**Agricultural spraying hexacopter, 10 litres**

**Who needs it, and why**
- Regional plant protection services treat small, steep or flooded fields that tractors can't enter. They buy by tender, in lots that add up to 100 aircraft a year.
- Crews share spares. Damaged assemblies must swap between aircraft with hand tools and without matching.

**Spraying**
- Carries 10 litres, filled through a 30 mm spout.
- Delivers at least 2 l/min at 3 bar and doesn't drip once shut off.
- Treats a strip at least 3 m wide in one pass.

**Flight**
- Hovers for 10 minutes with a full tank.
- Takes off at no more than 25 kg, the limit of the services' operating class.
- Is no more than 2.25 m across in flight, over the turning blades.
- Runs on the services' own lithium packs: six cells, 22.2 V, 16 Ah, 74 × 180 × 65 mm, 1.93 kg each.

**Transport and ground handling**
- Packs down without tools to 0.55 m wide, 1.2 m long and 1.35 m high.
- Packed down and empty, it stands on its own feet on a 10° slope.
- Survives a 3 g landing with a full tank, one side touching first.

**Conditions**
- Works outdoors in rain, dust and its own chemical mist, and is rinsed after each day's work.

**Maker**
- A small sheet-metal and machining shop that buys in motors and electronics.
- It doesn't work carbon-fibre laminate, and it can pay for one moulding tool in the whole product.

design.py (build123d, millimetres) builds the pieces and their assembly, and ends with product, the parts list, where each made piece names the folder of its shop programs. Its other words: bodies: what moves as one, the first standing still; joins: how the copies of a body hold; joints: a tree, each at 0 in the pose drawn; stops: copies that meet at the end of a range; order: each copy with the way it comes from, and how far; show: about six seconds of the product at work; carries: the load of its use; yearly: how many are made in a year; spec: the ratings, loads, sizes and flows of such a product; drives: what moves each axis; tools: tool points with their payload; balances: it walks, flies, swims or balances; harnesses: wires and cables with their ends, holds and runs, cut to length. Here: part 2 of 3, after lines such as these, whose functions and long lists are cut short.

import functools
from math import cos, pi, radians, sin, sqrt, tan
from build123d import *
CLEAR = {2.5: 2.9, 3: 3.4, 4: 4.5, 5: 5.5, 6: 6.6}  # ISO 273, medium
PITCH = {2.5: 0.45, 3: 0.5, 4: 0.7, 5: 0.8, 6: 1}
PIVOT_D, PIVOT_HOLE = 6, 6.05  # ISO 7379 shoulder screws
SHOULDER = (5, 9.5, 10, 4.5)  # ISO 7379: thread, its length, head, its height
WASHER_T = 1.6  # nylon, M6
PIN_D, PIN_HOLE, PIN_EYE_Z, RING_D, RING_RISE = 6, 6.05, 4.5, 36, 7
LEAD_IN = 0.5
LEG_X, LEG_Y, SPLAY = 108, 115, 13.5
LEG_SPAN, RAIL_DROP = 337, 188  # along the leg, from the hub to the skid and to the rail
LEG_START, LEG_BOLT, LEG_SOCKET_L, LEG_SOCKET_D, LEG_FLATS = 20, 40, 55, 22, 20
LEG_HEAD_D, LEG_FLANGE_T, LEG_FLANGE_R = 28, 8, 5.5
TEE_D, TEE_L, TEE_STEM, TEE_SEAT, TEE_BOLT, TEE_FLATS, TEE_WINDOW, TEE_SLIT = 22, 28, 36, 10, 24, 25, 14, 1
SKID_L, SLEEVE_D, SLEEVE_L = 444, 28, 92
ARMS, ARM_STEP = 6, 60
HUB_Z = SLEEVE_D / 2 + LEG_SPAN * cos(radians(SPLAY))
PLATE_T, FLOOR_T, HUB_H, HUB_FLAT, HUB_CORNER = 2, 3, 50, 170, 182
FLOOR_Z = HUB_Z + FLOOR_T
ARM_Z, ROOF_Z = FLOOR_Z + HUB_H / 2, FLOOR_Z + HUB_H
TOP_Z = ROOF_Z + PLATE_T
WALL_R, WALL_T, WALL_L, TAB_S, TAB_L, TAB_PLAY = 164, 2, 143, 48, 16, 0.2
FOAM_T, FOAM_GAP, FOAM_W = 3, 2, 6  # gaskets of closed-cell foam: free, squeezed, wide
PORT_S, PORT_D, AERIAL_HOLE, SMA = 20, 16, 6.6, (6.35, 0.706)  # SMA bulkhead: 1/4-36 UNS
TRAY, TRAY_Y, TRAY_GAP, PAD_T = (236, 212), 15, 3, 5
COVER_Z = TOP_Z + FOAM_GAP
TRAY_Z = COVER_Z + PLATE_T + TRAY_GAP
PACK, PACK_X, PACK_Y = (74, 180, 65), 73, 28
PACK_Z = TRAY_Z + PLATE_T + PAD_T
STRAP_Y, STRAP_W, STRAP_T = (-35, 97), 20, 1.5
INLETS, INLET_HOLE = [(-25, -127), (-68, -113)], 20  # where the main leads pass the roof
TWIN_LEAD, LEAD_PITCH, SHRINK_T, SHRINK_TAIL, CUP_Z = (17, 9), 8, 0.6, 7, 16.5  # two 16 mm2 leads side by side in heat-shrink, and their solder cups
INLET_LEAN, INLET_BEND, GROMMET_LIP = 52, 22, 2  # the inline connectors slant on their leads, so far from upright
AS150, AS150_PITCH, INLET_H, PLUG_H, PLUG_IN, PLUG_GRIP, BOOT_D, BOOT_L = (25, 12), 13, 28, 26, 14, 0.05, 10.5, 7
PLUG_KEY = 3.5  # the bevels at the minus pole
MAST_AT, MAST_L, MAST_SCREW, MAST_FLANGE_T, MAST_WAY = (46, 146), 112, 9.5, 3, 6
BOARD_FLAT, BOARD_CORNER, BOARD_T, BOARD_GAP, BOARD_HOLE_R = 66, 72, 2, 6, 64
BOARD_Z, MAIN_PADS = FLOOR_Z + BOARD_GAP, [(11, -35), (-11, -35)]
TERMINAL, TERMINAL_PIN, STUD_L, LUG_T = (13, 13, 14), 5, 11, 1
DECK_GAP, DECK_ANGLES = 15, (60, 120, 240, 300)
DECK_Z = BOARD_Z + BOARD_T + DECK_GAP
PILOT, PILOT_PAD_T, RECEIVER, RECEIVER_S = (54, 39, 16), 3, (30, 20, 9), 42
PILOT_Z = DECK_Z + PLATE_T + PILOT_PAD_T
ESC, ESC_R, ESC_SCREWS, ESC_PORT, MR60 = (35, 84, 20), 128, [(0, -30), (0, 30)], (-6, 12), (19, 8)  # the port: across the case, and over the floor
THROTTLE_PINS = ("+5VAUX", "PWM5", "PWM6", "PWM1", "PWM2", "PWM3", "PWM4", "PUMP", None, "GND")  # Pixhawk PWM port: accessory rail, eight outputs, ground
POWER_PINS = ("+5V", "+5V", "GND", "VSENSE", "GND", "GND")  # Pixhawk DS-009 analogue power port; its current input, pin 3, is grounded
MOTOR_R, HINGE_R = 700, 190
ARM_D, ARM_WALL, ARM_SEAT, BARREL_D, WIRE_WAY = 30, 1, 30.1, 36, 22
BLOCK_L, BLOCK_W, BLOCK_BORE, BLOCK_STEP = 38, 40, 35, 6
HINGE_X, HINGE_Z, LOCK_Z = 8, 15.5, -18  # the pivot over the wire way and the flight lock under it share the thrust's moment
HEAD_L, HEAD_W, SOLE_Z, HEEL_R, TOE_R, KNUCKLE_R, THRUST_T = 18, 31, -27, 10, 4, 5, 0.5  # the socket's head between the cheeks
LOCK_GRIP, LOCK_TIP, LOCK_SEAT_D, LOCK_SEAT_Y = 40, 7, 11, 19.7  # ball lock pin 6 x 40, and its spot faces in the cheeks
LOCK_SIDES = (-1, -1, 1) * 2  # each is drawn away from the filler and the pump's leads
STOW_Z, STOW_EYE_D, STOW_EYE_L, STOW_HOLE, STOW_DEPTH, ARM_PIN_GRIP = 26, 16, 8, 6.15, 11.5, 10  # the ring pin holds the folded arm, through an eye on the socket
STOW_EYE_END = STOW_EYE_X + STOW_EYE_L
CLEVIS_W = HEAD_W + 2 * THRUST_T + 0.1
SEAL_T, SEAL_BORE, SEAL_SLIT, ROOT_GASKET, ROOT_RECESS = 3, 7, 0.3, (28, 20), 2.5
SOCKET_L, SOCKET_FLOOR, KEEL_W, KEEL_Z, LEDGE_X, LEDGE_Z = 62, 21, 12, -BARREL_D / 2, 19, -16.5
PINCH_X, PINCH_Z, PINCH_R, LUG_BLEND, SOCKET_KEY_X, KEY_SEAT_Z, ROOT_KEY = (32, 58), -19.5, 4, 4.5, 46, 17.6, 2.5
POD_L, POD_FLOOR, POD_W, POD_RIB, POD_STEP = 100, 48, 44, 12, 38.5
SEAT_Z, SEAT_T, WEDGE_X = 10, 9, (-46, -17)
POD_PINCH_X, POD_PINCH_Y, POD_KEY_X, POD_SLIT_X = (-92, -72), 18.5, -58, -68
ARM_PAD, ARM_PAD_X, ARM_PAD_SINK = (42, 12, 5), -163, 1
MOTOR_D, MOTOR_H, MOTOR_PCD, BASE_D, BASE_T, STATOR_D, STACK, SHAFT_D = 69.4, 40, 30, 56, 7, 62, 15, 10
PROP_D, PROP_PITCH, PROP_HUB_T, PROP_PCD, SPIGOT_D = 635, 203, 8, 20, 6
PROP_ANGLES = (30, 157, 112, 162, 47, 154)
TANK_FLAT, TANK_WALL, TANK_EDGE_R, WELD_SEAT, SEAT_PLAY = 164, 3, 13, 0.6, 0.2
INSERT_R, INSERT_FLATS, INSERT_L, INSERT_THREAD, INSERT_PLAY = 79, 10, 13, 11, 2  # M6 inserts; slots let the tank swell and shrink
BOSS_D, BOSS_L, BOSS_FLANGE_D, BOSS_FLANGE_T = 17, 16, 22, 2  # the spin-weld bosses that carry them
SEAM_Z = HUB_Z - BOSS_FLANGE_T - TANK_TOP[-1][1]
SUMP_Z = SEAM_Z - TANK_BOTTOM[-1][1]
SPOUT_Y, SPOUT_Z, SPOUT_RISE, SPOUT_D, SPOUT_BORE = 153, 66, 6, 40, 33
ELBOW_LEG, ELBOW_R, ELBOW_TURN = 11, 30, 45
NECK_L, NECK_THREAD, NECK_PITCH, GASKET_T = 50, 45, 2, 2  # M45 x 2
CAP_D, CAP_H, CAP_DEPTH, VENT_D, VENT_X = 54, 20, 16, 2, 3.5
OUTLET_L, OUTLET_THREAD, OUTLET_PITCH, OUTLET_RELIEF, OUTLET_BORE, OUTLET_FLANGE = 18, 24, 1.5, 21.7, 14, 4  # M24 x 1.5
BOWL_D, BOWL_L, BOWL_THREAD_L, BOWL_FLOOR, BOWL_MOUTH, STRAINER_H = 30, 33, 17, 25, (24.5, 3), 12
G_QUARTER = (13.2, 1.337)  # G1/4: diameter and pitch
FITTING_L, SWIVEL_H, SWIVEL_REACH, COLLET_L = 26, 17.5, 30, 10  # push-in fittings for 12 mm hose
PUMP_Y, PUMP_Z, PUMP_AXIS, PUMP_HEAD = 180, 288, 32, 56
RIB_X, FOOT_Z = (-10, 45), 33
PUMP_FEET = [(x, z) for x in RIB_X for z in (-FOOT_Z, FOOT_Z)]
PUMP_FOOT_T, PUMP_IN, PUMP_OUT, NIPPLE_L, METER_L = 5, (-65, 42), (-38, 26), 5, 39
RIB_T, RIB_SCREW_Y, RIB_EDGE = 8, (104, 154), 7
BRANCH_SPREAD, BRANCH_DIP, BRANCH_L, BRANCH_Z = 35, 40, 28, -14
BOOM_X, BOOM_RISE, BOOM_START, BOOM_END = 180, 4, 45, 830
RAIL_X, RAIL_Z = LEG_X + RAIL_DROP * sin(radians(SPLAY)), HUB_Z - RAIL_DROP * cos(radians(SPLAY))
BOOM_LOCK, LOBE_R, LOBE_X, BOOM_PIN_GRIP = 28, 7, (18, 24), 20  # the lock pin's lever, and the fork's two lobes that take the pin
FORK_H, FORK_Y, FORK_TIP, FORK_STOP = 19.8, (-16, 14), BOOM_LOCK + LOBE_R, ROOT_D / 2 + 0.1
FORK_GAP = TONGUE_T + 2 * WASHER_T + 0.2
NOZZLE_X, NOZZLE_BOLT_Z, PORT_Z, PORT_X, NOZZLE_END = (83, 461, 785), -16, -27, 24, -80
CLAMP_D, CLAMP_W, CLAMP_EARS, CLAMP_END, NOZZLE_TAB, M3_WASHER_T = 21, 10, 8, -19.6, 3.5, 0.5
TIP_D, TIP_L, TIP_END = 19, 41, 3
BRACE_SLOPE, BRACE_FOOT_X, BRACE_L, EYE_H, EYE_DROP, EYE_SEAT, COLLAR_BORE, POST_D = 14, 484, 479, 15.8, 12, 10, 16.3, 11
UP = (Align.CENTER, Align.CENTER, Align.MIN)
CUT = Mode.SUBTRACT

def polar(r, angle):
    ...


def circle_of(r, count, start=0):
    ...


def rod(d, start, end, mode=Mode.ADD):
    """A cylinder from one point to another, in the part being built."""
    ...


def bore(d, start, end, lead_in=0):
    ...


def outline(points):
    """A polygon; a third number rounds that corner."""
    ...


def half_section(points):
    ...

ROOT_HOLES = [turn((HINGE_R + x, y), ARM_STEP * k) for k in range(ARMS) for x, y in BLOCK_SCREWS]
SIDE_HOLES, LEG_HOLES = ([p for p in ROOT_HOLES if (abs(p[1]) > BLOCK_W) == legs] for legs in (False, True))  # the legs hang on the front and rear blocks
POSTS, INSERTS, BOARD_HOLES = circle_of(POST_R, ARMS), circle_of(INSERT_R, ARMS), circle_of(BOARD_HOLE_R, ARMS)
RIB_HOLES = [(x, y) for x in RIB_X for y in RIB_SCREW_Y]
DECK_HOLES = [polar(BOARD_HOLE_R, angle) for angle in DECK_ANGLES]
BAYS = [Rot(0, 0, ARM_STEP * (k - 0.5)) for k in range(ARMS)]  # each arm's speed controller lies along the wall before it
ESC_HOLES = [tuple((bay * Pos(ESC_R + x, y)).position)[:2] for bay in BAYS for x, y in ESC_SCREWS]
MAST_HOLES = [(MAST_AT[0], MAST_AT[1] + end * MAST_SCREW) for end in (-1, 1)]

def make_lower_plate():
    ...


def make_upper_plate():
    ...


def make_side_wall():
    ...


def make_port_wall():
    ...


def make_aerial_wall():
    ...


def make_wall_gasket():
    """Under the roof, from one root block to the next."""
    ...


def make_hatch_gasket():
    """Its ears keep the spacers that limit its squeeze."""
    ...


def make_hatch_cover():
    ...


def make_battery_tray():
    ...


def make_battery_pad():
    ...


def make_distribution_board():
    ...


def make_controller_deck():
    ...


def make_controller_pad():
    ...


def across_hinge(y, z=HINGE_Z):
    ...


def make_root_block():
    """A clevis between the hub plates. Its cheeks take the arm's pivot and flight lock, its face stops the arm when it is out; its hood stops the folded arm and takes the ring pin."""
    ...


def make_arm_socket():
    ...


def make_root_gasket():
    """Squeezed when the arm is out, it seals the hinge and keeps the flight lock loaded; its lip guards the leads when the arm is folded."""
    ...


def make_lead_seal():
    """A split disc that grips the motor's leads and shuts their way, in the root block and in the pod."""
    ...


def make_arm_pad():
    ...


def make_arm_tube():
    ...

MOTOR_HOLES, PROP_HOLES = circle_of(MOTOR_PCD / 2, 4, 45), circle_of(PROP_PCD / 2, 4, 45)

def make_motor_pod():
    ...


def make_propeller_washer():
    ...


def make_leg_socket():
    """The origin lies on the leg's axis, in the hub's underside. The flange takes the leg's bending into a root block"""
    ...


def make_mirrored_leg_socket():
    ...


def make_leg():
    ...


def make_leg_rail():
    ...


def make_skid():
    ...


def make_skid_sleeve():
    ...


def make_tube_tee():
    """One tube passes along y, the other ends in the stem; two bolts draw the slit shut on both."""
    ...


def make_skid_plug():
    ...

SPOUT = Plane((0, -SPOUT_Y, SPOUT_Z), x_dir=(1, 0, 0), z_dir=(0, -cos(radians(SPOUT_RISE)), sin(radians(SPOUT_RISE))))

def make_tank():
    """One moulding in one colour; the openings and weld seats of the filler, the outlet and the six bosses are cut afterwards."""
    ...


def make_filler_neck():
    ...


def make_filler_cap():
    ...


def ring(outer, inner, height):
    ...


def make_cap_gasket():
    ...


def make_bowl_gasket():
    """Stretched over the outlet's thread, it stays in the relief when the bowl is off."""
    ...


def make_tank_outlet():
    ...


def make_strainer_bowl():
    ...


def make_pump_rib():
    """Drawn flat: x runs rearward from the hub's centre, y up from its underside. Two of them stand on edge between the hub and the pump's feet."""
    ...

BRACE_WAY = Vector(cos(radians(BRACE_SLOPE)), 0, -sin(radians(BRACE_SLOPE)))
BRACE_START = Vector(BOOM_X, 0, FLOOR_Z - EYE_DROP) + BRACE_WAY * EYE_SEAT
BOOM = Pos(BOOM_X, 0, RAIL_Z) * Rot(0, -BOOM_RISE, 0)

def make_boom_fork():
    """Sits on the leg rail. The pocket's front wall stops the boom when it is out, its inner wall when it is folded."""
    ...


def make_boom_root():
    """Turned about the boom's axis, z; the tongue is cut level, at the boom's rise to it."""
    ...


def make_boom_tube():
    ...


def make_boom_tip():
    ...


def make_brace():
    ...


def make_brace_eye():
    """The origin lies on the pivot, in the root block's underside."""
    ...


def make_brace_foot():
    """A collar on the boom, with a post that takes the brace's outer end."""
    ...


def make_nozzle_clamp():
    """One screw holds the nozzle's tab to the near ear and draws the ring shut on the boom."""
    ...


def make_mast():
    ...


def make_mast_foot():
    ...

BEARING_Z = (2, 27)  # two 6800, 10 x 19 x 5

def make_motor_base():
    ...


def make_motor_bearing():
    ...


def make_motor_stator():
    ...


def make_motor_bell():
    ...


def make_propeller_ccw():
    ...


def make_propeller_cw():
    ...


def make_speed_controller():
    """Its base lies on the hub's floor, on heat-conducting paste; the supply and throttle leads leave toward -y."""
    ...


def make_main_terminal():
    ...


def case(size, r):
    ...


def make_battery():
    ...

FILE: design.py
ALARM, ALARM_X, ALARM_Z = (28, 24, 10), 20, 30


def make_cell_alarm():
    with BuildPart() as part:
        add(case(ALARM, 1.5))
        with Locations((0, ALARM[1] / 2, ALARM[2] / 2)):  # JST XH, 7 pins
            Box(20.2, 10.4, 6.1, mode=CUT)
    return part.part


def make_battery_strap():
    """Round one pack, its pad and the tray."""
    w, low, t = PACK[0] / 2, -PAD_T - PLATE_T, STRAP_T
    with BuildPart() as part:
        with BuildSketch(Plane.XZ):
            add(outline([(-w - t, low - t, t), (w + t, low - t, t), (w + t, PACK[2] + t, 5 + t), (-w - t, PACK[2] + t, 5 + t)]))
            add(outline([(-w, low), (w, low), (w, PACK[2], 5), (-w, PACK[2], 5)]), mode=CUT)
        extrude(amount=STRAP_W / 2, both=True)
    return part.part


def connector_body(length):
    """Amass AS150, two poles, inline: the mating face lies on z = 0, and the two leads leave at the far end."""
    with BuildPart() as part:
        with BuildSketch():
            RectangleRounded(*AS150, 4)
        extrude(amount=length)
        chamfer(part.edges().filter_by(Plane.XY), LEAD_IN)
        with Locations([(0, way * AS150[1] / 2, z) for way in (-1, 1) for z in (6, 9, 12, 15)]):  # finger grip
            Box(15, 1, 1.5, mode=CUT)
    return part.part


def twin_lead(skin=0):
    with BuildSketch() as face:
        SlotOverall(*(size + 2 * skin for size in TWIN_LEAD))
    return face.sketch


def make_lead_sleeve():
    """Shrunk over a socket's two leads, and sealed into its shell and the roof's grommet: it takes the pull off the soldered joints. It bends toward +y."""
    with BuildPart() as part:
        with BuildLine(Plane.YZ):
            Line((0, -SHRINK_TAIL), (0, 0))
            bend = CenterArc((INLET_BEND, 0), INLET_BEND, 180, -INLET_LEAN)
            Line(bend @ 1, bend @ 1 + (bend % 1) * BOOT_L)
        with BuildSketch(Plane.XY.offset(-SHRINK_TAIL)):
            add(twin_lead(SHRINK_T))
            add(twin_lead(), mode=CUT)
        sweep()
    return part.part


def connector_nose(grip=0):
    """Bevelled at the minus pole, toward +x, so that a plug goes in one way only."""
    with BuildSketch() as face:
        Rectangle(AS150[0] - 3 + grip, AS150[1] - 3 + grip)
        chamfer(face.vertices().group_by(Axis.X)[-1], PLUG_KEY)
        fillet(face.vertices().group_by(Axis.X)[0], 2.5)
    return face.sketch


def make_battery_socket():
    with BuildPart() as part:
        add(connector_body(INLET_H))
        extrude(Plane.XY.offset(CUP_Z) * twin_lead(), INLET_H, mode=CUT)
        extrude(Plane.XY.offset(INLET_H - BOOT_L) * twin_lead(SHRINK_T), BOOT_L, mode=CUT)
        extrude(connector_nose(), PLUG_IN + 0.5, mode=CUT)
    return part.part


def make_battery_plug():
    with BuildPart() as part:
        add(connector_body(PLUG_H - BOOT_L))
        extrude(connector_nose(PLUG_GRIP), -PLUG_IN)
        for x in (-AS150_PITCH / 2, AS150_PITCH / 2):
            rod(BOOT_D, (x, 0, PLUG_H - BOOT_L), (x, 0, PLUG_H))
    return part.part


PILOT_PORTS = {"throttle": ((1, 0), 0, len(THROTTLE_PINS)), "power": ((-1, 0), 0, len(POWER_PINS)), "satellite": ((0, 1), 12, 6), "flow": ((0, 1), -12, 3), "lamp": ((0, -1), 18, 4), "radio": ((0, -1), -18, 3)}  # side, place along it, JST GH pins


def pilot_port(name):
    (u, v), s, _ = PILOT_PORTS[name]
    return Plane((u * PILOT[0] / 2 + abs(v) * s, v * PILOT[1] / 2, PILOT[2] / 2), x_dir=(abs(v), abs(u), 0), z_dir=(u, v, 0))


def make_flight_controller():
    with BuildPart() as part:
        add(case(PILOT, 2))
        for name, (_, _, pins) in PILOT_PORTS.items():
            with Locations(pilot_port(name)):
                Box(1.25 * pins + 1.6, 4.5, 6.4, mode=CUT)
    return part.part


def make_radio_receiver():
    return case(RECEIVER, 1.5)


def make_satellite_receiver():
    with BuildPart() as part:
        revolve(half_section([(27, 0, 2), (27, 14, 8)]))
        for y in (-MAST_SCREW, MAST_SCREW):
            bore(3, (0, y, 0), (0, y, 9))
    return part.part


def make_status_lamp():
    with BuildPart() as part:
        revolve(half_section([(PORT_D / 2, -10), (PORT_D / 2, 0), (14, 0), (14, 14, 10)]))
    return part.part


def make_whip_aerial():
    """On an SMA bulkhead along z; the whip hangs toward -y."""
    with BuildPart() as part:
        revolve(half_section([(SMA[0] / 2, -8), (SMA[0] / 2, 0), (4.5, 0), (4.5, 23, 2)]))
        rod(7, (0, 0, 18), (0, -55, 18))
        with Locations(Plane((0, -55, 18), z_dir=(0, -1, 0))):
            Cone(3, 1.5, 58, align=UP)
    return part.part


def grommet(hole):
    """Unpierced, for a panel from z = 0 up."""
    r, lip = hole / 2, hole / 2 + 2.5
    with BuildPart() as part:
        revolve(half_section([(lip, -GROMMET_LIP, 0.8), (lip, 0), (r, 0), (r, WALL_T), (lip, WALL_T), (lip, WALL_T + GROMMET_LIP, 0.8)]))
    return part.part


def make_grommet():
    with BuildPart() as part:
        add(grommet(PORT_D))
        bore(12, (0, 0, -GROMMET_LIP), (0, 0, WALL_T))
        bore(5.4, (0, 0, WALL_T), (0, 0, WALL_T + GROMMET_LIP))  # the membrane, pierced by the pump's leads
    return part.part


def make_roof_grommet():
    with BuildPart() as part:
        add(grommet(INLET_HOLE))
        extrude(twin_lead(SHRINK_T), SHRINK_TAIL, both=True, mode=CUT)
    return part.part


ELBOW_END = Pos(0, ELBOW_R, ELBOW_LEG) * Rot(-ELBOW_TURN, 0, 0) * Pos(0, -ELBOW_R, ELBOW_LEG)


def make_filler_elbow():
    with BuildPart() as part:
        with BuildLine(Plane.YZ):
            leg = Line((0, 0), (0, ELBOW_LEG))
            bend = CenterArc((ELBOW_R, ELBOW_LEG), ELBOW_R, 180, -ELBOW_TURN)
            Line(bend @ 1, bend @ 1 + (bend % 1) * leg.length)
        with BuildSketch():
            Circle(SPOUT_D / 2)
            Circle(SPOUT_BORE / 2, mode=CUT)
        sweep()
    return part.part


def make_vent_valve():
    """An umbrella under the cap's roof, at z = 0: it lets air in as the tank empties, and no liquid out."""
    roof, r = CAP_H - CAP_DEPTH, VENT_D / 2
    with BuildPart() as part:
        revolve(half_section([(2, -1.5), (6, -0.4), (6, 0), (r, 0), (r, roof), (r + 0.5, roof), (r - 0.3, roof + 1.5)]))
    return part.part


def make_strainer():
    """A mesh thimble, whose feet stand on the bowl's floor."""
    with BuildPart() as part:
        revolve(half_section([(OUTLET_BORE / 2 - 0.1, -7), (OUTLET_BORE / 2 - 0.1, 0), (8.5, 0), (8.5, 9.5)]))
        for x, y in circle_of(7.4, 3, 30):
            rod(2, (x, y, 9), (x, y, STRAINER_H))
        bore(12, (0, 0, -7), (0, 0, 8.5))
        with Locations((0, 0, 5)), PolarLocations(7, 6):
            Box(6, 5, 6, mode=CUT)
    return part.part


def make_pump():
    """The feet, of rubber round steel sleeves, stand on y = 0; the motor lies toward +x, the valve head toward -x with both ports down."""
    a, h = PUMP_AXIS, PUMP_HEAD / 2
    with BuildPart() as part:
        rod(52, (-25, a, 0), (72, a, 0))
        fillet(part.edges().sort_by(Axis.X)[-1], 4)
        with BuildSketch(Plane.YZ.offset(-75)):
            with Locations((a, 0)):
                RectangleRounded(PUMP_HEAD, PUMP_HEAD, 7)
        extrude(amount=52)
        for y, z in circle_of(28, 4, 45):  # the head's screws
            rod(6, (-77, a + y, z), (-75, a + y, z))
        for x in RIB_X:
            with BuildSketch(Plane.XZ):
                with Locations((x, 0)):
                    SlotCenterToCenter(2 * FOOT_Z, 14, rotation=90)
            extrude(amount=-PUMP_FOOT_T)
            with Locations((x, 10, 0)):
                Box(14, 12, 34)
        for x, z in PUMP_FEET:
            bore(CLEAR[4], (x, 0, z), (x, PUMP_FOOT_T, z))
        for x, y in (PUMP_IN, PUMP_OUT):
            bore(G_QUARTER[0], (x, y, -h), (x, y, 9 - h))
            bore(7, (x, y, -h), (x, y, 0))
        bore(32, (-69, a, 0), (-33, a, 0))  # valve chamber
        bore(26, (-26, a, 0), (-10, a, 0))  # crank case
        bore(6.1, (-10, a, 0), (72, a, 0))
        bore(31, (10, a, 0), (60, a, 0))
    return part.part


def make_pump_rotor():
    with BuildPart() as part:
        rod(6, (-22, PUMP_AXIS, 0), (70, PUMP_AXIS, 0))
        rod(30, (10.1, PUMP_AXIS, 0), (59.9, PUMP_AXIS, 0))
        rod(19, (-22, PUMP_AXIS, 2), (-15, PUMP_AXIS, 2))  # eccentric bearing
    return part.part


def make_pressure_fitting():
    with BuildPart() as part:
        with BuildSketch():
            RegularPolygon(8.5, 6, major_radius=False)
        extrude(amount=NIPPLE_L)
        rod(G_QUARTER[0], (0, 0, -8), (0, 0, NIPPLE_L + 8))
        bore(8, (0, 0, -8), (0, 0, NIPPLE_L + 8))
    return part.part


def make_flow_meter():
    with BuildPart() as part:
        revolve(half_section([(9.5, 0), (9.5, -METER_L)]))
        rod(30, (0, -11, -20), (0, 15, -20))
        bore(G_QUARTER[0], (0, 0, -METER_L), (0, 0, 9 - METER_L))
        bore(G_QUARTER[0], (0, 0, 0), (0, 0, -9))
        bore(6, (0, 0, 0), (0, 0, -METER_L))
    return part.part


BRANCHES = [Vector(0, -1, 0).rotate(Axis.Z, side * BRANCH_SPREAD).rotate(Axis.X, BRANCH_DIP) for side in (1, -1)]


def push_in(mouth, way):
    """A port for 8 mm hose, with its release collar."""
    rod(13, mouth - way * 12, mouth - way * 3)
    rod(9.5, mouth - way * 3, mouth)
    rod(12, mouth - way * 1.5, mouth)


def make_suction_fitting():
    with BuildPart() as part:
        revolve(half_section([(G_QUARTER[0] / 2, -7), (G_QUARTER[0] / 2, 0), (9.9, 0), (9.9, FITTING_L - 3), (7, FITTING_L - 3), (7, FITTING_L - 2), (8, FITTING_L - 2), (8, FITTING_L)]))
        with BuildSketch():
            RegularPolygon(10, 6, major_radius=False)
        extrude(amount=5.5)
        bore(8, (0, 0, -7), (0, 0, FITTING_L))
        bore(12.2, (0, 0, FITTING_L), (0, 0, FITTING_L - COLLET_L))
    return part.part


def make_suction_elbow():
    knee = Vector(0, 0, SWIVEL_H)
    with BuildPart() as part:
        revolve(half_section([(G_QUARTER[0] / 2, -7), (G_QUARTER[0] / 2, 5.5), (10.5, 5.5), (10.5, SWIVEL_H + 10.5, 10)]))
        with BuildSketch():
            RegularPolygon(8, 6, major_radius=False)
        extrude(amount=5.5)
        for d, start, stop in ((20.5, 0, SWIVEL_REACH - 3), (14, 0, SWIVEL_REACH), (16, SWIVEL_REACH - 2, SWIVEL_REACH)):
            rod(d, knee + (start, 0, 0), knee + (stop, 0, 0))
        bore(8.5, (0, 0, -7), knee + (0, 0, 4.5))
        bore(8, knee, knee + (SWIVEL_REACH, 0, 0))
    return part.part


def make_hose_tee():
    centre = Vector(0, 0, BRANCH_Z)
    with BuildPart() as part:
        with BuildSketch():
            RegularPolygon(11, 6, major_radius=False)
        extrude(amount=BRANCH_Z - 8)
        rod(G_QUARTER[0], (0, 0, 0), (0, 0, 8))
        for way in BRANCHES:
            rod(9, centre, centre + way * 17)
            push_in(centre + way * BRANCH_L, way)
        rod(5, centre, centre + (0, 14, 0))  # bleed screw
        rod(11, centre + (0, 14, 0), centre + (0, 19, 0))
        bore(7, (0, 0, 8), (0, 0, BRANCH_Z - 4))
        for way in BRANCHES:
            bore(5, centre + way * 1, centre + way * BRANCH_L)
    return part.part


def nozzle_body(sides):
    """Hangs under the boom's axis by its tab; the anti-drip valve stands toward +y."""
    valve_z = -46
    with BuildPart() as part:
        revolve(half_section([(10, -20, 2), (10, -34), (7.5, -38), (7.5, -68), (8, -68), (8, NOZZLE_END)]))
        with Locations((0, -(CLAMP_EARS + NOZZLE_TAB) / 2, -21)):
            Box(CLAMP_W, NOZZLE_TAB, 8.5, align=UP)
        bore(3.2, (0, -CLAMP_EARS, NOZZLE_BOLT_Z), (0, 0, NOZZLE_BOLT_Z))
        rod(14, (0, 0, valve_z), (0, 18, valve_z))
        rod(24, (0, 16, valve_z), (0, 22, valve_z))
        with BuildSketch(Plane.XZ.offset(-22)):
            with Locations((0, valve_z)):
                Circle(14.5)
                with PolarLocations(15.5, 12):
                    Circle(2, mode=CUT)
        extrude(amount=-14)
        rod(20, (0, 36, valve_z), (0, 39, valve_z))
        for side in sides:
            rod(10, (0, 0, PORT_Z), (side * 14, 0, PORT_Z))
            push_in(Vector(side * PORT_X, 0, PORT_Z), Vector(side, 0, 0))
        for side in sides:
            bore(5, (0, 0, PORT_Z), (side * PORT_X, 0, PORT_Z))
        bore(6, (0, 0, PORT_Z + 3), (0, 0, NOZZLE_END))
    return part.part


def make_nozzle_body():
    return nozzle_body((-1, 1))


def make_end_nozzle_body():
    return nozzle_body((-1,))


def make_nozzle_cap():
    """The nut with its flat-fan tip; the origin lies on the body's end."""
    with BuildPart() as part:
        revolve(half_section([(11, 9, 1), (11, -5, 2), (6, -7), (5, -13), (3, -16)]))
        with PolarLocations(12, 8):
            Cylinder(2, 20, mode=CUT)
        bore(16, (0, 0, 9), (0, 0, 0))
        bore(4, (0, 0, 0), (0, 0, -11))
        bore(1.2, (0, 0, 0), (0, 0, -16))
        with Locations((0, 0, -16)):
            Box(12, 1.4, 4, mode=CUT)
    return part.part


def insert_blank():
    """A hexagon with two grooves, so that it neither turns nor pulls out."""
    groove = ring(2 * INSERT_FLATS, INSERT_FLATS - 2, 2.5)
    with BuildPart() as part:
        with BuildSketch():
            RegularPolygon(INSERT_FLATS / 2, 6, major_radius=False)
        extrude(amount=-INSERT_L)
        with Locations((0, 0, -6), (0, 0, -11)):
            add(groove, mode=CUT)
    return part.part


def make_tank_insert():
    with BuildPart() as part:
        add(insert_blank())
        bore(6, (0, 0, 0), (0, 0, -INSERT_THREAD))
    return part.part


def make_tank_boss():
    """Sold with its insert. Spun in its hole, pilot and flange fuse with the tank's wall; its end is shut."""
    with BuildPart() as part:
        revolve(half_section([(BOSS_D / 2 - 1, -BOSS_L), (BOSS_D / 2, 1 - BOSS_L), (BOSS_D / 2, -BOSS_FLANGE_T), (BOSS_FLANGE_D / 2, -BOSS_FLANGE_T), (BOSS_FLANGE_D / 2, 0)]))
        add(insert_blank(), mode=CUT)
        for x, y in circle_of(BOSS_D / 2 - 0.5, 2, 90):  # for the spinning tool's pins
            bore(2.5, (x, y, 0), (x, y, -1))
    return part.part


def lock_pin(grip):
    """The sprung ball, which catches under the last hole, is left out"""
    with BuildPart() as part:
        r = PIN_D / 2
        revolve(half_section([(r - 0.8, -grip - 4), (r, -grip - 3), (r, 0), (r + 1.5, 0), (r + 1.5, 2), (r, 2), (r, PIN_EYE_Z + 2.5, 0.8)]))
        bore(2.8, (0, -PIN_D, PIN_EYE_Z), (0, PIN_D, PIN_EYE_Z))
    return part.part


def make_flight_lock_pin():
    """Only the button in its head frees it. The two balls behind the far cheek are left out"""
    r, tip = PIN_D / 2, -LOCK_GRIP - LOCK_TIP
    with BuildPart() as part:
        revolve(half_section([(r - 0.9, tip), (r, tip + 0.9), (r, 0), (5, 0), (5, 2), (4, 2), (4, 12), (6, 12), (6, 15, 1), (r, 15), (r, 18.5, 0.6)]))
    return part.part


def pull_ring(d):
    with BuildPart() as part:
        with Locations((d / 2 - 1.2, 0, 0)):
            Torus(d / 2 - 1, 1)
    return part.part


def screw(d, length, button=False):
    """ISO 4762, or ISO 7380 with a button head."""
    head, high, key = {3: (5.7, 1.65, 2), 4: (7.6, 2.2, 2.5), 6: (10.5, 3.3, 4)}[d] if button else {2.5: (4.5, 2.5, 2), 3: (5.5, 3, 2.5), 4: (7, 4, 3), 5: (8.5, 5, 4)}[d]
    crown = [(head / 2, 0.15 * high), (0.45 * head, 0.4 * high), (0.2 * head, high)] if button else [(head / 2, 0.9 * high), (0.45 * head, high)]
    with BuildPart() as part:
        revolve(half_section([(0.38 * d, -length), (d / 2, 0.12 * d - length), (d / 2, 0), (head / 2, 0), *crown]))
        with BuildSketch(Plane.XY.offset(high)):
            RegularPolygon(key / 2 - 0.05, 6, major_radius=False)
        extrude(amount=-0.55 * high, mode=CUT)
    return part.part


def shoulder_screw(d, length):
    """ISO 7379; the shoulder ends at z = 0."""
    size, tip, head, high = SHOULDER
    with BuildPart() as part:
        revolve(half_section([(size / 2 - 0.5, -tip), (size / 2, 0.5 - tip), (size / 2, 0), (d / 2, 0), (d / 2, length), (head / 2, length), (head / 2, length + high - 0.5), (head / 2 - 0.5, length + high)]))
        with BuildSketch(Plane.XY.offset(length + high)):
            RegularPolygon(d / 4, 6, major_radius=False)
        extrude(amount=-2.4, mode=CUT)
    return part.part


def nut(d, flats, high, collar=0):
    with BuildPart() as part:
        with BuildSketch():
            RegularPolygon(flats / 2, 6, major_radius=False)
        extrude(amount=high)
        if collar:
            with Locations((0, 0, high)):
                Cone(0.47 * flats, 0.4 * flats, collar, align=UP)
        bore(d, (0, 0, 0), (0, 0, high + collar))
    return part.part


def lock_nut(d):
    """ISO 10511."""
    return nut(d, *{3: (5.5, 2.4, 1.6), 5: (8, 4.7, 1.5), 6: (10, 5.2, 1.8)}[d])


# ---------------------------------------------------------------- where each copy stands

FLIP, TO_X, TO_Y, TO_FRONT = Rot(180, 0, 0), Rot(0, 90, 0), Rot(-90, 0, 0), Rot(90, 0, 0)  # where a piece's z comes to point
ARM_TURNS = [Rot(0, 0, ARM_STEP * k) for k in range(ARMS)]
ROOTS = [arm * Pos(HINGE_R, 0, ARM_Z) for arm in ARM_TURNS]
PIVOTS = [root * Pos(across_hinge(0)) * TO_Y for root in ROOTS]
FLIGHT_LOCKS = [root * Pos(across_hinge(side * LOCK_SEAT_Y, LOCK_Z)) * Rot(-90 * side, 0, 0) for root, side in zip(ROOTS, LOCK_SIDES)]
CONTROLLERS = [bay * Pos(ESC_R, 0, FLOOR_Z) for bay in BAYS]
PODS = [arm * Pos(MOTOR_R, 0, ARM_Z) for arm in ARM_TURNS]
MOTORS = [pod * Pos(0, 0, SEAT_Z) for pod in PODS]
ROTORS = [Pos(motor.position) * Rot(0, 0, angle) for motor, angle in zip(MOTORS, PROP_ANGLES)]
SIDES = [Rot(0, 0, 0), Rot(0, 0, 180)]
FRAMES = [side * Pos(LEG_X, 0, HUB_Z) * Rot(0, -SPLAY, 0) for side in SIDES]
LEGS = [frame * Pos(0, end * LEG_Y, 0) for frame in FRAMES for end in (-1, 1)]
TEES = [leg * tee for k, leg in enumerate(LEGS) for tee in (Pos(0, 0, -RAIL_DROP) * (TO_Y, TO_FRONT)[k % 2], Pos(0, 0, -LEG_SPAN))]
SKID_ENDS = [frame * Pos(0, 0, -LEG_SPAN) * way * Pos(0, 0, SKID_L / 2) for frame in FRAMES for way in (TO_FRONT, TO_Y)]
BOOMS = [side * BOOM for side in SIDES]
BOOM_PIVOTS = [side * Pos(BOOM_X, 0, RAIL_Z) for side in SIDES]
NOZZLES = [boom * Pos(x, 0, 0) for boom in BOOMS for x in NOZZLE_X]
SPRAYERS = [nozzle * Rot(0, 0, 180 * (k == 1)) for k, nozzle in enumerate(NOZZLES)]  # the second has its valve the other way
WALLS = {a: Plane((*polar(WALL_R, a), ARM_Z), x_dir=(*polar(1, a + 90), 0), z_dir=(*polar(1, a), 0)).location for a in range(30, 360, ARM_STEP)}

FRONT_PORT, REAR_PORT, AERIAL_WALL = WALLS[270] * Pos(PORT_S, 0, 0), WALLS[90] * Pos(PORT_S, 0, 0), WALLS[210]
TANK = Pos(0, 0, SEAM_Z)
ELBOW, SUMP = TANK * SPOUT.offset(-WELD_SEAT).location, Pos(0, 0, SUMP_Z + WELD_SEAT) * FLIP
FILLER = ELBOW * ELBOW_END
SQUEEZE = 0.3  # of the gaskets
BOWL_AT, PUMP = SUMP * Pos(0, 0, OUTLET_FLANGE + GASKET_T - SQUEEZE), Pos(0, PUMP_Y, PUMP_Z)
FITTING, SWIVEL = BOWL_AT * Pos(0, 0, BOWL_L), PUMP * Pos(*PUMP_IN, -PUMP_HEAD / 2) * Rot(0, 0, 240) * FLIP
METER = PUMP * Pos(*PUMP_OUT, -PUMP_HEAD / 2 - NIPPLE_L)
PACKS = [Pos(side * PACK_X, PACK_Y, PACK_Z) for side in (1, -1)]
ALARMS = [pack * Pos(side * ALARM_X, -PACK[1] / 2, ALARM_Z) * TO_FRONT for pack, side in zip(PACKS, (1, -1))]
PIGTAILS = [Pos(x, y, TOP_Z + GROMMET_LIP) * Rot(0, 0, -90) for x, y in INLETS]
CONNECTORS = [tail * Pos(0, INLET_BEND) * Rot(-INLET_LEAN, 0, 0) * Pos(0, -INLET_BEND, INLET_H) * side for tail, side in zip(PIGTAILS, SIDES)]  # the second is turned round, so that the series link joins the two front poles
MAST_TOP = TOP_Z + MAST_L + 2 * MAST_FLANGE_T
RECEIVER_AT = AERIAL_WALL * Pos(RECEIVER_S, 0, 0) * FLIP


def at(places, z, way=Location()):
    return [Pos(x, y, z) * way for x, y in places]


def on(frames, *places):
    return [frame * place for frame in frames for place in places]


PLACES = {
    "Lower plate": [Pos(0, 0, HUB_Z)],
    "Upper plate": [Pos(0, 0, ROOF_Z)],
    "Side wall": [WALLS[a] for a in (30, 150, 330)],
    "Port wall": [WALLS[270], WALLS[90]],
    "Aerial wall": [AERIAL_WALL],
    "Hub standoff": at(POSTS, FLOOR_Z),
    "Standoff screw, thread lock": at(POSTS, HUB_Z, FLIP),
    "Wall gasket": on(BAYS, Pos(WALL_R + WALL_T / 2, 0, ROOF_Z - FOAM_T)),
    "Hatch gasket": [Pos(0, 0, TOP_Z)],
    "Hatch spacer": at(POSTS, TOP_Z),
    "Hatch cover": [Pos(0, 0, COVER_Z)],
    "Tray spacer": at(POSTS, COVER_Z + PLATE_T),
    "Battery tray": [Pos(0, 0, TRAY_Z)],
    "Tray screw, thread lock": at(POSTS, TRAY_Z + PLATE_T),
    "Battery pad": [PACKS[0] * Pos(0, 0, -PAD_T), PACKS[1] * Rot(0, 180, 0)],
    "Battery": PACKS,
    "Cell alarm": ALARMS,
    "Battery strap": on(PACKS, *[Pos(0, y - PACK_Y, 0) for y in STRAP_Y]),
    "Roof grommet": on(PIGTAILS, Pos(0, 0, -GROMMET_LIP - PLATE_T)),
    "Lead sleeve": PIGTAILS,
    "Battery socket": on(CONNECTORS, FLIP),
    "Battery plug": CONNECTORS,
    "Board spacer": at(BOARD_HOLES, FLOOR_Z),
    "Distribution board": [Pos(0, 0, BOARD_Z)],
    "Main terminal": at(MAIN_PADS, BOARD_Z + BOARD_T),
    "Terminal nut": at(MAIN_PADS, BOARD_Z + BOARD_T + TERMINAL[2] + LUG_T),
    "Board screw, thread lock": at(BOARD_HOLES, HUB_Z, FLIP),
    "Board nut": at(BOARD_HOLES[::3], BOARD_Z + BOARD_T),
    "Deck standoff": at(DECK_HOLES, BOARD_Z + BOARD_T),
    "Controller deck": [Pos(0, 0, DECK_Z)],
    "Deck screw, thread lock": at(DECK_HOLES, DECK_Z + PLATE_T),
    "Controller pad": [Pos(0, 0, DECK_Z + PLATE_T)],
    "Flight controller": [Pos(0, 0, PILOT_Z)],
    "Radio receiver": [RECEIVER_AT],
    "Whip aerial": [AERIAL_WALL * Pos(0, 0, WALL_T)],
    "Aerial nut": [AERIAL_WALL * FLIP],
    "Status lamp": [FRONT_PORT * Pos(0, 0, WALL_T)],
    "Lamp nut": [FRONT_PORT * FLIP],
    "Grommet": [REAR_PORT],
    "Mast foot": [Pos(*MAST_AT, TOP_Z), Pos(*MAST_AT, MAST_TOP) * FLIP],
    "Mast": [Pos(*MAST_AT, TOP_Z + MAST_FLANGE_T)],
    "Mast screw, nylon patch": at(MAST_HOLES, TOP_Z + MAST_FLANGE_T) + at(MAST_HOLES, MAST_TOP - MAST_FLANGE_T, FLIP),
    "Mast nut": at(MAST_HOLES, ROOF_Z, FLIP),
    "Satellite receiver": [Pos(*MAST_AT, MAST_TOP)],
    "Root block": ROOTS,
    "Root screw, thread lock": at(SIDE_HOLES, HUB_Z, FLIP) + at(ROOT_HOLES, TOP_Z),
    "Arm socket": ROOTS,
    "Root gasket": on(ROOTS, Pos(ROOT_RECESS - SEAL_T, 0, 0) * TO_X),
    "Lead seal": on(ARM_TURNS, *[Pos(x, 0, ARM_Z) * TO_X for x in (HINGE_R - BLOCK_STEP, MOTOR_R - POD_FLOOR - SEAL_T)]),
    "Arm pivot": on(PIVOTS, Pos(0, 0, -BLOCK_W / 2)),
    "Arm pivot nut": on(PIVOTS, Pos(0, 0, -BLOCK_W / 2) * FLIP),
    "Thrust washer": on(PIVOTS, *[way * Pos(0, 0, CLEVIS_W / 2 - THRUST_T) for way in (Location(), FLIP)]),
    "Pivot washer": on(BOOM_PIVOTS, *[way * Pos(0, 0, FORK_GAP / 2 - WASHER_T) for way in (Location(), FLIP)]),
    "Flight lock pin": FLIGHT_LOCKS,
    "Arm lock pin": on(ROOTS, Pos(STOW_EYE_END, 0, STOW_Z) * TO_X),
    "Arm pin ring": on(ROOTS, Pos(STOW_EYE_END + PIN_EYE_Z, 0, STOW_Z) * Rot(0, -RING_RISE, 0)),
    "Root pinch screw, thread lock": on(ROOTS, *[Pos(x, KEEL_W / 2, PINCH_Z) * TO_Y for x in PINCH_X]),
    "Root locating screw, thread lock": on(ROOTS, Pos(SOCKET_KEY_X, 0, KEY_SEAT_Z)),
    "Arm tube": on(ROOTS, Pos(SOCKET_FLOOR, 0, 0) * TO_X),
    "Arm pad": on(PODS[::3], Pos(ARM_PAD_X, 0, ARM_D / 2 - ARM_PAD_SINK)),
    "Motor pod": PODS,
    "Pod pinch screw, thread lock": on(PODS, *[Pos(x, POD_PINCH_Y, POD_RIB / 2) for x in POD_PINCH_X]),
    "Pod locating screw, thread lock": on(PODS, Pos(POD_KEY_X, 0, -KEY_SEAT_Z) * FLIP),
    "Speed controller": CONTROLLERS,
    "Controller screw, thread lock": at(ESC_HOLES, HUB_Z, FLIP),
    "Motor base": MOTORS,
    "Motor stator": MOTORS,
    "Motor bearing": on(MOTORS, *[Pos(0, 0, z) for z in BEARING_Z]),
    "Motor bell": ROTORS,
    "Motor screw, thread lock": on(MOTORS, *at(MOTOR_HOLES, -SEAT_T, FLIP)),
    "Propeller CW": on(ROTORS[::2], Pos(0, 0, MOTOR_H)),
    "Propeller CCW": on(ROTORS[1::2], Pos(0, 0, MOTOR_H)),
    "Propeller washer": on(ROTORS, Pos(0, 0, MOTOR_H + PROP_HUB_T)),
    "Propeller screw, thread lock": on(ROTORS, *at(PROP_HOLES, MOTOR_H + PROP_HUB_T + PLATE_T)),
    "Leg socket": on(SIDES, Pos(LEG_X, LEG_Y, HUB_Z)),
    "Mirrored leg socket": on(SIDES, Pos(LEG_X, -LEG_Y, HUB_Z)),
    "Leg socket screw, thread lock": at(LEG_HOLES, HUB_Z - LEG_FLANGE_T, FLIP),
    "Leg": on(LEGS, Pos(0, 0, TEE_SEAT - LEG_SPAN)),
    "Leg bolt": on(FRAMES, *[Pos(0, 0, -LEG_BOLT) * way * Pos(0, 0, LEG_Y + LEG_FLATS / 2) for way in (TO_FRONT, TO_Y)]),
    "Leg nut": on(FRAMES, *[Pos(0, 0, -LEG_BOLT) * way * Pos(0, 0, LEG_Y - LEG_FLATS / 2) * FLIP for way in (TO_FRONT, TO_Y)]),
    "Tube tee": TEES,
    "Tee bolt": on(TEES, *[Pos(TEE_FLATS / 2, 0, z) * TO_X for z in (0, TEE_BOLT)]),
    "Tee nut": on(TEES, *[Pos(-TEE_FLATS / 2, 0, z) * TO_X * FLIP for z in (0, TEE_BOLT)]),
    "Leg rail": on(FRAMES, Pos(0, TEE_SEAT - LEG_Y, -RAIL_DROP) * TO_Y),
    "Skid": on(FRAMES, Pos(0, -SKID_L / 2, -LEG_SPAN) * TO_Y),
    "Skid sleeve": on(SKID_ENDS, Pos(0, 0, -SLEEVE_L)),
    "Skid plug": SKID_ENDS,
    "Tank": [TANK],
    "Tank boss": at(INSERTS, HUB_Z),
    "Tank insert": at(INSERTS, HUB_Z),
    "Tank screw, thread lock": at(INSERTS, FLOOR_Z),
    "Filler elbow": [ELBOW],
    "Filler neck": [FILLER],
    "Cap gasket": [FILLER * Pos(0, 0, NECK_L - SQUEEZE)],
    "Filler cap": [FILLER * Pos(0, 0, NECK_L + GASKET_T - SQUEEZE - CAP_DEPTH)],
    "Vent valve": [FILLER * Pos(0, 0, NECK_L + GASKET_T - SQUEEZE)],
    "Tank outlet": [SUMP],
    "Bowl gasket": [SUMP * Pos(0, 0, OUTLET_FLANGE)],
    "Strainer": [BOWL_AT * Pos(0, 0, BOWL_FLOOR - STRAINER_H)],
    "Strainer bowl": [BOWL_AT],
    "Suction fitting": [FITTING],
    "Suction elbow": [SWIVEL],
    "Pump rib": [Plane.YZ.offset(x - RIB_T / 2).location * Pos(0, HUB_Z) for x in RIB_X],
    "Rib screw, thread lock": at(RIB_HOLES, FLOOR_Z),
    "Pump": [PUMP],
    "Pump rotor": [PUMP],
    "Pump screw, thread lock": [PUMP * Pos(x, PUMP_FOOT_T, z) * TO_Y for x, z in PUMP_FEET],
    "Pressure fitting": [METER],
    "Flow meter": [METER],
    "Hose tee": [METER * Pos(0, 0, -METER_L)],
    "Boom fork": [BOOM_PIVOTS[0], BOOM_PIVOTS[1] * FLIP],
    "Fork bolt": on(SIDES, Pos(RAIL_X, 0, RAIL_Z - FORK_H / 2) * FLIP),
    "Fork nut": on(SIDES, Pos(RAIL_X, 0, RAIL_Z + FORK_H / 2)),
    "Boom pivot": on(BOOM_PIVOTS, Pos(0, 0, FORK_H / 2) * FLIP),
    "Boom pivot nut": on(BOOM_PIVOTS, Pos(0, 0, FORK_H / 2)),
    "Boom lock pin": on(BOOM_PIVOTS, Pos(BOOM_LOCK, 0, FORK_H / 2)),
    "Boom pin ring": on(BOOM_PIVOTS, Pos(BOOM_LOCK, 0, FORK_H / 2 + PIN_EYE_Z) * Rot(0, -RING_RISE, 0)),
    "Boom root": on(BOOMS, TO_X),
    "Boom tube": on(BOOMS, Pos(BOOM_START, 0, 0) * TO_X),
    "Boom tip": on(BOOMS, Pos(BOOM_END + TIP_END - TIP_L, 0, 0) * TO_X),
    "Brace": on(SIDES, Plane(BRACE_START, z_dir=BRACE_WAY).location),
    "Brace eye": on(SIDES, Pos(BOOM_X, 0, FLOOR_Z)),
    "Brace pivot, thread lock": on(SIDES, Pos(BOOM_X, 0, FLOOR_Z) * FLIP),
    "Brace foot": on(BOOMS, Pos(BRACE_FOOT_X, 0, 0)),
    "Nozzle clamp": on(SPRAYERS, Plane.YZ.location),
    "Nozzle washer": on(SPRAYERS, Pos(0, -CLAMP_EARS / 2 - NOZZLE_TAB, NOZZLE_BOLT_Z) * TO_FRONT),
    "Nozzle screw, thread lock": on(SPRAYERS, Pos(0, -CLAMP_EARS / 2 - NOZZLE_TAB - M3_WASHER_T, NOZZLE_BOLT_Z) * TO_FRONT),
    "Nozzle body": SPRAYERS[:2] + SPRAYERS[3:5],
    "End nozzle body": SPRAYERS[2::3],
    "Nozzle cap": on(NOZZLES, Pos(0, 0, NOZZLE_END)),
}


def copies(name, piece):
    return [place * piece for place in PLACES[name]]


if __name__ == "__main__":
    assembly = Compound(children=[
        *copies("Lower plate", make_lower_plate()),  # Lower plate
        *copies("Upper plate", make_upper_plate()),  # Upper plate
        *copies("Side wall", make_side_wall()),  # Side wall
        *copies("Port wall", make_port_wall()),  # Port wall
        *copies("Aerial wall", make_aerial_wall()),  # Aerial wall
        *copies("Hub standoff", ring(6, 3, HUB_H)),  # Hub standoff
        *copies("Standoff screw, thread lock", screw(3, 8, True)),  # Standoff screw, thread lock
        *copies("Wall gasket", make_wall_gasket()),  # Wall gasket
        *copies("Hatch gasket", make_hatch_gasket()),  # Hatch gasket
        *copies("Hatch spacer", ring(6, 3.2, FOAM_GAP)),  # Hatch spacer
        *copies("Hatch cover", make_hatch_cover()),  # Hatch cover
        *copies("Tray spacer", ring(6, 3.2, TRAY_GAP)),  # Tray spacer
        *copies("Battery tray", make_battery_tray()),  # Battery tray
        *copies("Tray screw, thread lock", screw(3, 16, True)),  # Tray screw, thread lock
        *copies("Battery pad", make_battery_pad()),  # Battery pad
        *copies("Battery", make_battery()),  # Battery
        *copies("Cell alarm", make_cell_alarm()),  # Cell alarm
        *copies("Battery strap", make_battery_strap()),  # Battery strap
        *copies("Roof grommet", make_roof_grommet()),  # Roof grommet
        *copies("Lead sleeve", make_lead_sleeve()),  # Lead sleeve
        *copies("Battery socket", make_battery_socket()),  # Battery socket
        *copies("Battery plug", make_battery_plug()),  # Battery plug
        *copies("Board spacer", ring(6, 3, BOARD_GAP)),  # Board spacer
        *copies("Distribution board", make_distribution_board()),  # Distribution board
        *copies("Main terminal", make_main_terminal()),  # Main terminal
        *copies("Terminal nut", lock_nut(6)),  # Terminal nut
        *copies("Board screw, thread lock", screw(3, 16, True)),  # Board screw, thread lock
        *copies("Board nut", lock_nut(3)),  # Board nut
        *copies("Deck standoff", ring(6, 3, DECK_GAP)),  # Deck standoff
        *copies("Controller deck", make_controller_deck()),  # Controller deck
        *copies("Deck screw, thread lock", screw(3, 8, True)),  # Deck screw, thread lock
        *copies("Controller pad", make_controller_pad()),  # Controller pad
        *copies("Flight controller", make_flight_controller()),  # Flight controller
        *copies("Radio receiver", make_radio_receiver()),  # Radio receiver
        *copies("Whip aerial", make_whip_aerial()),  # Whip aerial
        *copies("Aerial nut", nut(SMA[0], 8, 2)),  # Aerial nut
        *copies("Status lamp", make_status_lamp()),  # Status lamp
        *copies("Lamp nut", nut(PORT_D, 19, 3)),  # Lamp nut
        *copies("Grommet", make_grommet()),  # Grommet
        *copies("Mast foot", make_mast_foot()),  # Mast foot
        *copies("Mast", make_mast()),  # Mast
        *copies("Mast screw, nylon patch", screw(3, 10, True)),  # Mast screw, nylon patch
        *copies("Mast nut", lock_nut(3)),  # Mast nut
        *copies("Satellite receiver", make_satellite_receiver()),  # Satellite receiver
        *copies("Root block", make_root_block()),  # Root block
        *copies("Root screw, thread lock", screw(4, 8, True)),  # Root screw, thread lock
        *copies("Arm socket", make_arm_socket()),  # Arm socket
        *copies("Root gasket", make_root_gasket()),  # Root gasket
        *copies("Lead seal", make_lead_seal()),  # Lead seal
        *copies("Arm pivot", shoulder_screw(PIVOT_D, BLOCK_W)),  # Arm pivot
        *copies("Arm pivot nut", lock_nut(5)),  # Arm pivot nut
        *copies("Thrust washer", ring(12, 6.2, THRUST_T)),  # Thrust washer
        *copies("Pivot washer", ring(12, 6.4, WASHER_T)),  # Pivot washer
        *copies("Flight lock pin", make_flight_lock_pin()),  # Flight lock pin
        *copies("Arm lock pin", lock_pin(ARM_PIN_GRIP)),  # Arm lock pin
        *copies("Arm pin ring", pull_ring(RING_D)),  # Arm pin ring
        *copies("Root pinch screw, thread lock", screw(3, 12)),  # Root pinch screw, thread lock
        *copies("Root locating screw, thread lock", screw(ROOT_KEY, 4)),  # Root locating screw, thread lock
        *copies("Arm tube", make_arm_tube()),  # Arm tube
        *copies("Arm pad", make_arm_pad()),  # Arm pad
        *copies("Motor pod", make_motor_pod()),  # Motor pod
        *copies("Pod pinch screw, thread lock", screw(3, 12)),  # Pod pinch screw, thread lock
        *copies("Pod locating screw, thread lock", screw(3, 4, True)),  # Pod locating screw, thread lock
        *copies("Speed controller", make_speed_controller()),  # Speed controller
        *copies("Controller screw, thread lock", screw(3, 8, True)),  # Controller screw, thread lock
        *copies("Motor base", make_motor_base()),  # Motor base
        *copies("Motor stator", make_motor_stator()),  # Motor stator
        *copies("Motor bearing", make_motor_bearing()),  # Motor bearing
        *copies("Motor bell", make_motor_bell()),  # Motor bell
        *copies("Motor screw, thread lock", screw(4, 16)),  # Motor screw, thread lock
        *copies("Propeller CW", make_propeller_cw()),  # Propeller CW
        *copies("Propeller CCW", make_propeller_ccw()),  # Propeller CCW
        *copies("Propeller washer", make_propeller_washer()),  # Propeller washer
        *copies("Propeller screw, thread lock", screw(3, 16, True)),  # Propeller screw, thread lock
        *copies("Leg socket", make_leg_socket()),  # Leg socket
        *copies("Mirrored leg socket", make_mirrored_leg_socket()),  # Mirrored leg socket
        *copies("Leg socket screw, thread lock", screw(4, 16, True)),  # Leg socket screw, thread lock
        *copies("Leg", make_leg()),  # Leg
        *copies("Leg bolt", screw(3, 25)),  # Leg bolt
        *copies("Leg nut", lock_nut(3)),  # Leg nut
        *copies("Tube tee", make_tube_tee()),  # Tube tee
        *copies("Tee bolt", screw(3, 30)),  # Tee bolt
        *copies("Tee nut", lock_nut(3)),  # Tee nut
        *copies("Leg rail", make_leg_rail()),  # Leg rail
        *copies("Skid", make_skid()),  # Skid
        *copies("Skid sleeve", make_skid_sleeve()),  # Skid sleeve
        *copies("Skid plug", make_skid_plug()),  # Skid plug
        *copies("Tank", make_tank()),  # Tank
        *copies("Tank boss", make_tank_boss()),  # Tank boss
        *copies("Tank insert", make_tank_insert()),  # Tank insert
        *copies("Tank screw, thread lock", screw(6, 12, True)),  # Tank screw, thread lock
        *copies("Filler elbow", make_filler_elbow()),  # Filler elbow
        *copies("Filler neck", make_filler_neck()),  # Filler neck
        *copies("Cap gasket", make_cap_gasket()),  # Cap gasket
        *copies("Filler cap", make_filler_cap()),  # Filler cap
        *copies("Vent valve", make_vent_valve()),  # Vent valve
        *copies("Tank outlet", make_tank_outlet()),  # Tank outlet
        *copies("Bowl gasket", make_bowl_gasket()),  # Bowl gasket
        *copies("Strainer", make_strainer()),  # Strainer
        *copies("Strainer bowl", make_strainer_bowl()),  # Strainer bowl
        *copies("Suction fitting", make_suction_fitting()),  # Suction fitting
        *copies("Suction elbow", make_suction_elbow()),  # Suction elbow
        *copies("Pump rib", make_pump_rib()),  # Pump rib
        *copies("Rib screw, thread lock", screw(4, 8, True)),  # Rib screw, thread lock
        *copies("Pump", make_pump()),  # Pump
        *copies("Pump rotor", make_pump_rotor()),  # Pump rotor
        *copies("Pump screw, thread lock", screw(4, 10)),  # Pump screw, thread lock
        *copies("Pressure fitting", make_pressure_fitting()),  # Pressure fitting
        *copies("Flow meter", make_flow_meter()),  # Flow meter
        *copies("Hose tee", make_hose_tee()),  # Hose tee
        *copies("Boom fork", make_boom_fork()),  # Boom fork
        *copies("Fork bolt", screw(3, 25)),  # Fork bolt
        *copies("Fork nut", lock_nut(3)),  # Fork nut
        *copies("Boom pivot", shoulder_screw(PIVOT_D, 20)),  # Boom pivot
        *copies("Boom pivot nut", lock_nut(5)),  # Boom pivot nut
        *copies("Boom lock pin", lock_pin(BOOM_PIN_GRIP)),  # Boom lock pin
        *copies("Boom pin ring", pull_ring(22)),  # Boom pin ring
        *copies("Boom root", make_boom_root()),  # Boom root
        *copies("Boom tube", make_boom_tube()),  # Boom tube
        *copies("Boom tip", make_boom_tip()),  # Boom tip
        *copies("Brace", make_brace()),  # Brace
        *copies("Brace eye", make_brace_eye()),  # Brace eye
        *copies("Brace pivot, thread lock", shoulder_screw(PIVOT_D, 16)),  # Brace pivot, thread lock
        *copies("Brace foot", make_brace_foot()),  # Brace foot
        *copies("Nozzle clamp", make_nozzle_clamp()),  # Nozzle clamp
        *copies("Nozzle washer", ring(7, 3.2, M3_WASHER_T)),  # Nozzle washer
        *copies("Nozzle screw, thread lock", screw(3, 12)),  # Nozzle screw, thread lock
        *copies("Nozzle body", make_nozzle_body()),  # Nozzle body
        *copies("End nozzle body", make_end_nozzle_body()),  # End nozzle body
        *copies("Nozzle cap", make_nozzle_cap()),  # Nozzle cap
    ])


# ---------------------------------------------------------------- pieces

def made(name, material, finish, **more):
    return {name: {"folder": name.lower().replace(" ", "_"), "material": material, "finish": finish, **more}}


def bought(name, sold_as, material, finish, grams, *threads, **more):
    return {name: {"bought": sold_as, "material": material, "finish": finish, "grams": grams, **({"threads": list(threads)} if threads else {}), **more}}


def standard(sold_as, *names):
    return {name: {"bought": sold_as, "material": "stainless steel 304", "finish": "stainless steel"} for name in names}


def thread(male, d, pitch, start, end):
    return {"male": male, "d": d, "pitch": pitch, "from": list(start), "to": list(end)}


def tapped(d, places, z0, z1):
    return [thread(False, d, PITCH[d], (x, y, z0), (x, y, z1)) for x, y in places]


def axial(male, d, pitch, z0, z1):
    return thread(male, d, pitch, (0, 0, z0), (0, 0, z1))


ALU, HARD_ALU, STAINLESS = "aluminium 6061-T6", "aluminium 7075-T6", "stainless steel 304"
LAMINATE = "phenolic laminate"
BLACK, CLEAR_ANODISED, BLACK_PLASTIC = "black anodised", "aluminium", "black plastic"
MOTOR = "brushless outrunner motor 6215, 160 KV, 44.4 V, 48 A, sensorless, with sleeved leads and an MR60 plug"
PUMP_UNIT = "diaphragm pump 5 l/min on rubber feet, with brushless motor 48 V 60 W, built-in controller and pressure switch"
ARM_PIN, BOOM_PIN = (f"detent pin {PIN_D} x {grip} with ring, stainless" for grip in (ARM_PIN_GRIP, BOOM_PIN_GRIP))
TANK_BOSS = "spin-weld boss for polyethylene tanks, with blind M6 brass insert"
SHOULDER_THREAD = axial(True, SHOULDER[0], PITCH[SHOULDER[0]], 0, -SHOULDER[1])

PIECES = {
    **made("Lower plate", HARD_ALU, BLACK),
    **made("Upper plate", HARD_ALU, BLACK),
    **made("Side wall", LAMINATE, BLACK_PLASTIC),
    **made("Port wall", LAMINATE, BLACK_PLASTIC),
    **made("Aerial wall", LAMINATE, BLACK_PLASTIC),
    **made("Wall gasket", "foam", "black foam"),
    **made("Hatch gasket", "foam", "black foam"),
    **made("Hatch cover", LAMINATE, BLACK_PLASTIC),
    **made("Battery tray", LAMINATE, BLACK_PLASTIC),
    **made("Battery pad", "foam", "black foam"),
    **made("Distribution board", "FR4", "green"),
    **made("Controller deck", LAMINATE, BLACK_PLASTIC),
    **made("Controller pad", "foam", "black foam"),
    **made("Mast", ALU, BLACK),
    **made("Mast foot", ALU, BLACK),
    **made("Root block", ALU, CLEAR_ANODISED),
    **made("Arm socket", ALU, CLEAR_ANODISED),
    **made("Root gasket", "rubber EPDM", "black rubber"),
    **made("Lead seal", "rubber EPDM", "black rubber", flexible=True),  # it is folded into the root block's groove
    **made("Arm pad", "rubber EPDM", "black rubber"),
    **made("Arm tube", HARD_ALU, BLACK),
    **made("Motor pod", ALU, BLACK),
    **made("Propeller washer", HARD_ALU, CLEAR_ANODISED),
    **made("Leg socket", HARD_ALU, BLACK),
    **made("Mirrored leg socket", HARD_ALU, BLACK),
    **made("Leg", HARD_ALU, BLACK),
    **made("Leg rail", ALU, BLACK),
    **made("Skid", HARD_ALU, BLACK),
    **made("Skid sleeve", "foam", "#d8431c foam"),
    **made("Skid plug", "ASA", BLACK_PLASTIC),
    **made("Tank", "HDPE", "#d24a1c plastic"),
    **made("Filler neck", "HDPE", "#e6e4d2 plastic", threads=[axial(True, NECK_THREAD, NECK_PITCH, NECK_L, NECK_L - CAP_DEPTH)]),
    **made("Filler cap", "PP", "#4f78b0 plastic", threads=[axial(False, NECK_THREAD, NECK_PITCH, 0, CAP_DEPTH)]),
    **made("Cap gasket", "rubber FKM", "black rubber"),
    **made("Tank outlet", "HDPE", "#9a9ca4 plastic", threads=[axial(True, OUTLET_THREAD, OUTLET_PITCH, OUTLET_L, OUTLET_FLANGE)]),
    **made("Strainer bowl", "PP", "#9a9ca4 plastic", threads=[axial(False, OUTLET_THREAD, OUTLET_PITCH, BOWL_MOUTH[1], BOWL_THREAD_L), axial(False, *G_QUARTER, BOWL_FLOOR, BOWL_L)]),
    **made("Bowl gasket", "rubber FKM", "black rubber"),
    **made("Pump rib", ALU, BLACK),
    **made("Boom fork", ALU, BLACK),
    **made("Boom root", ALU, BLACK),
    **made("Boom tube", HARD_ALU, BLACK),
    **made("Boom tip", "ASA", "#e3c414 plastic"),
    **made("Brace", ALU, BLACK),
    **made("Brace eye", "PA12", BLACK_PLASTIC),
    **made("Brace foot", "PA12", BLACK_PLASTIC),
    **made("Nozzle clamp", ALU, CLEAR_ANODISED),
    **bought("Motor base", MOTOR, HARD_ALU, BLACK, 62, *tapped(4, MOTOR_HOLES, 0, BASE_T)),
    **bought("Motor stator", MOTOR, "copper on silicon steel", "copper", 160),
    **bought("Motor bearing", MOTOR, "stainless steel 420", "stainless steel", 5),
    **bought("Motor bell", MOTOR, "aluminium and steel", BLACK, 115, *tapped(3, PROP_HOLES, MOTOR_H, 34)),
    **bought("Speed controller", "field-oriented speed controller 80 A, 6 to 14 cells, supply limit set to 40 A, opto-isolated throttle, potted, with leads and an MR60 socket", "aluminium", BLACK, 90, *tapped(3, ESC_SCREWS, 0, 7)),
    **bought("Main terminal", "board terminal with M6 stud, 250 A, tinned", "brass C360", "tin", 23, axial(True, 6, PITCH[6], TERMINAL[2], TERMINAL[2] + STUD_L)),
    **bought("Propeller CW", "carbon propeller 25 x 8, clockwise", "carbon fibre", "#1e1d20 plastic", 68),
    **bought("Propeller CCW", "carbon propeller 25 x 8, anticlockwise", "carbon fibre", "#1e1d20 plastic", 68),

    **bought("Battery", "lithium polymer battery pack, 6 cells, 22.2 V 16 Ah, 15 C, 30 C for seconds", "lithium polymer", "#a9acb6 plastic", 1932),
    **bought("Cell alarm", "cell voltage alarm, 1 to 8 cells, self-adhesive", "PC", "white plastic", 9),
    **bought("Battery strap", "hook-and-loop battery strap 20 x 400", "fabric", "black fabric", 8),
    **bought("Battery socket", "AS150 inline socket, two 7 mm poles, polarised, 150 A", "PA6", "#e8b61c plastic", 18),
    **bought("Battery plug", "AS150 anti-spark plug, two 7 mm poles, polarised, 150 A", "PA6", "#e8b61c plastic", 19),
    **bought("Flight controller", "flight controller 5 V 2 W with gyroscopes, accelerometers and barometer", "PC", "grey plastic", 42),
    **bought("Radio receiver", "radio receiver 2.4 GHz, 5 V, S.BUS", "PC", BLACK_PLASTIC, 8),
    **bought("Satellite receiver", "GNSS receiver with compass, 5 V", "ASA", BLACK_PLASTIC, 33, *tapped(3, [(0, -MAST_SCREW), (0, MAST_SCREW)], 0, 9)),
    **bought("Whip aerial", "whip antenna 2.4 GHz on an SMA bulkhead, with pigtail", "TPU", BLACK_PLASTIC, 12, axial(True, *SMA, 0, -8)),
    **bought("Aerial nut", "SMA panel nut 1/4-36", STAINLESS, "stainless steel", 0.5, axial(False, *SMA, 0, 2)),
    **bought("Status lamp", "RGB status lamp 5 V 0.5 W, M16, with lead", "PC", "#9b9dab plastic", 11, axial(True, PORT_D, 1, 0, -10)),
    **bought("Lamp nut", "panel nut M16 x 1", "PA6", BLACK_PLASTIC, 0.5, axial(False, PORT_D, 1, 0, 3)),
    **bought("Grommet", "membrane grommet for a 16 mm hole, 2 mm panel", "rubber EPDM", "black rubber", 1.5, flexible=True),  # it is folded into its hole
    **bought("Roof grommet", "flat-cable grommet for a 20 mm hole, 2 mm panel", "rubber EPDM", "black rubber", 2),
    **bought("Lead sleeve", "adhesive-lined heat-shrink sleeve 19/6, cut to 35", "polyolefin", "#8c1e1e plastic", 1, flexible=True),
    **bought("Pump", PUMP_UNIT, "PA6-GF30", BLACK_PLASTIC, 290, *[thread(False, *G_QUARTER, (*p, -PUMP_HEAD / 2), (*p, 9 - PUMP_HEAD / 2)) for p in (PUMP_IN, PUMP_OUT)]),
    **bought("Pump rotor", PUMP_UNIT, "stainless steel 420", "stainless steel", 70),
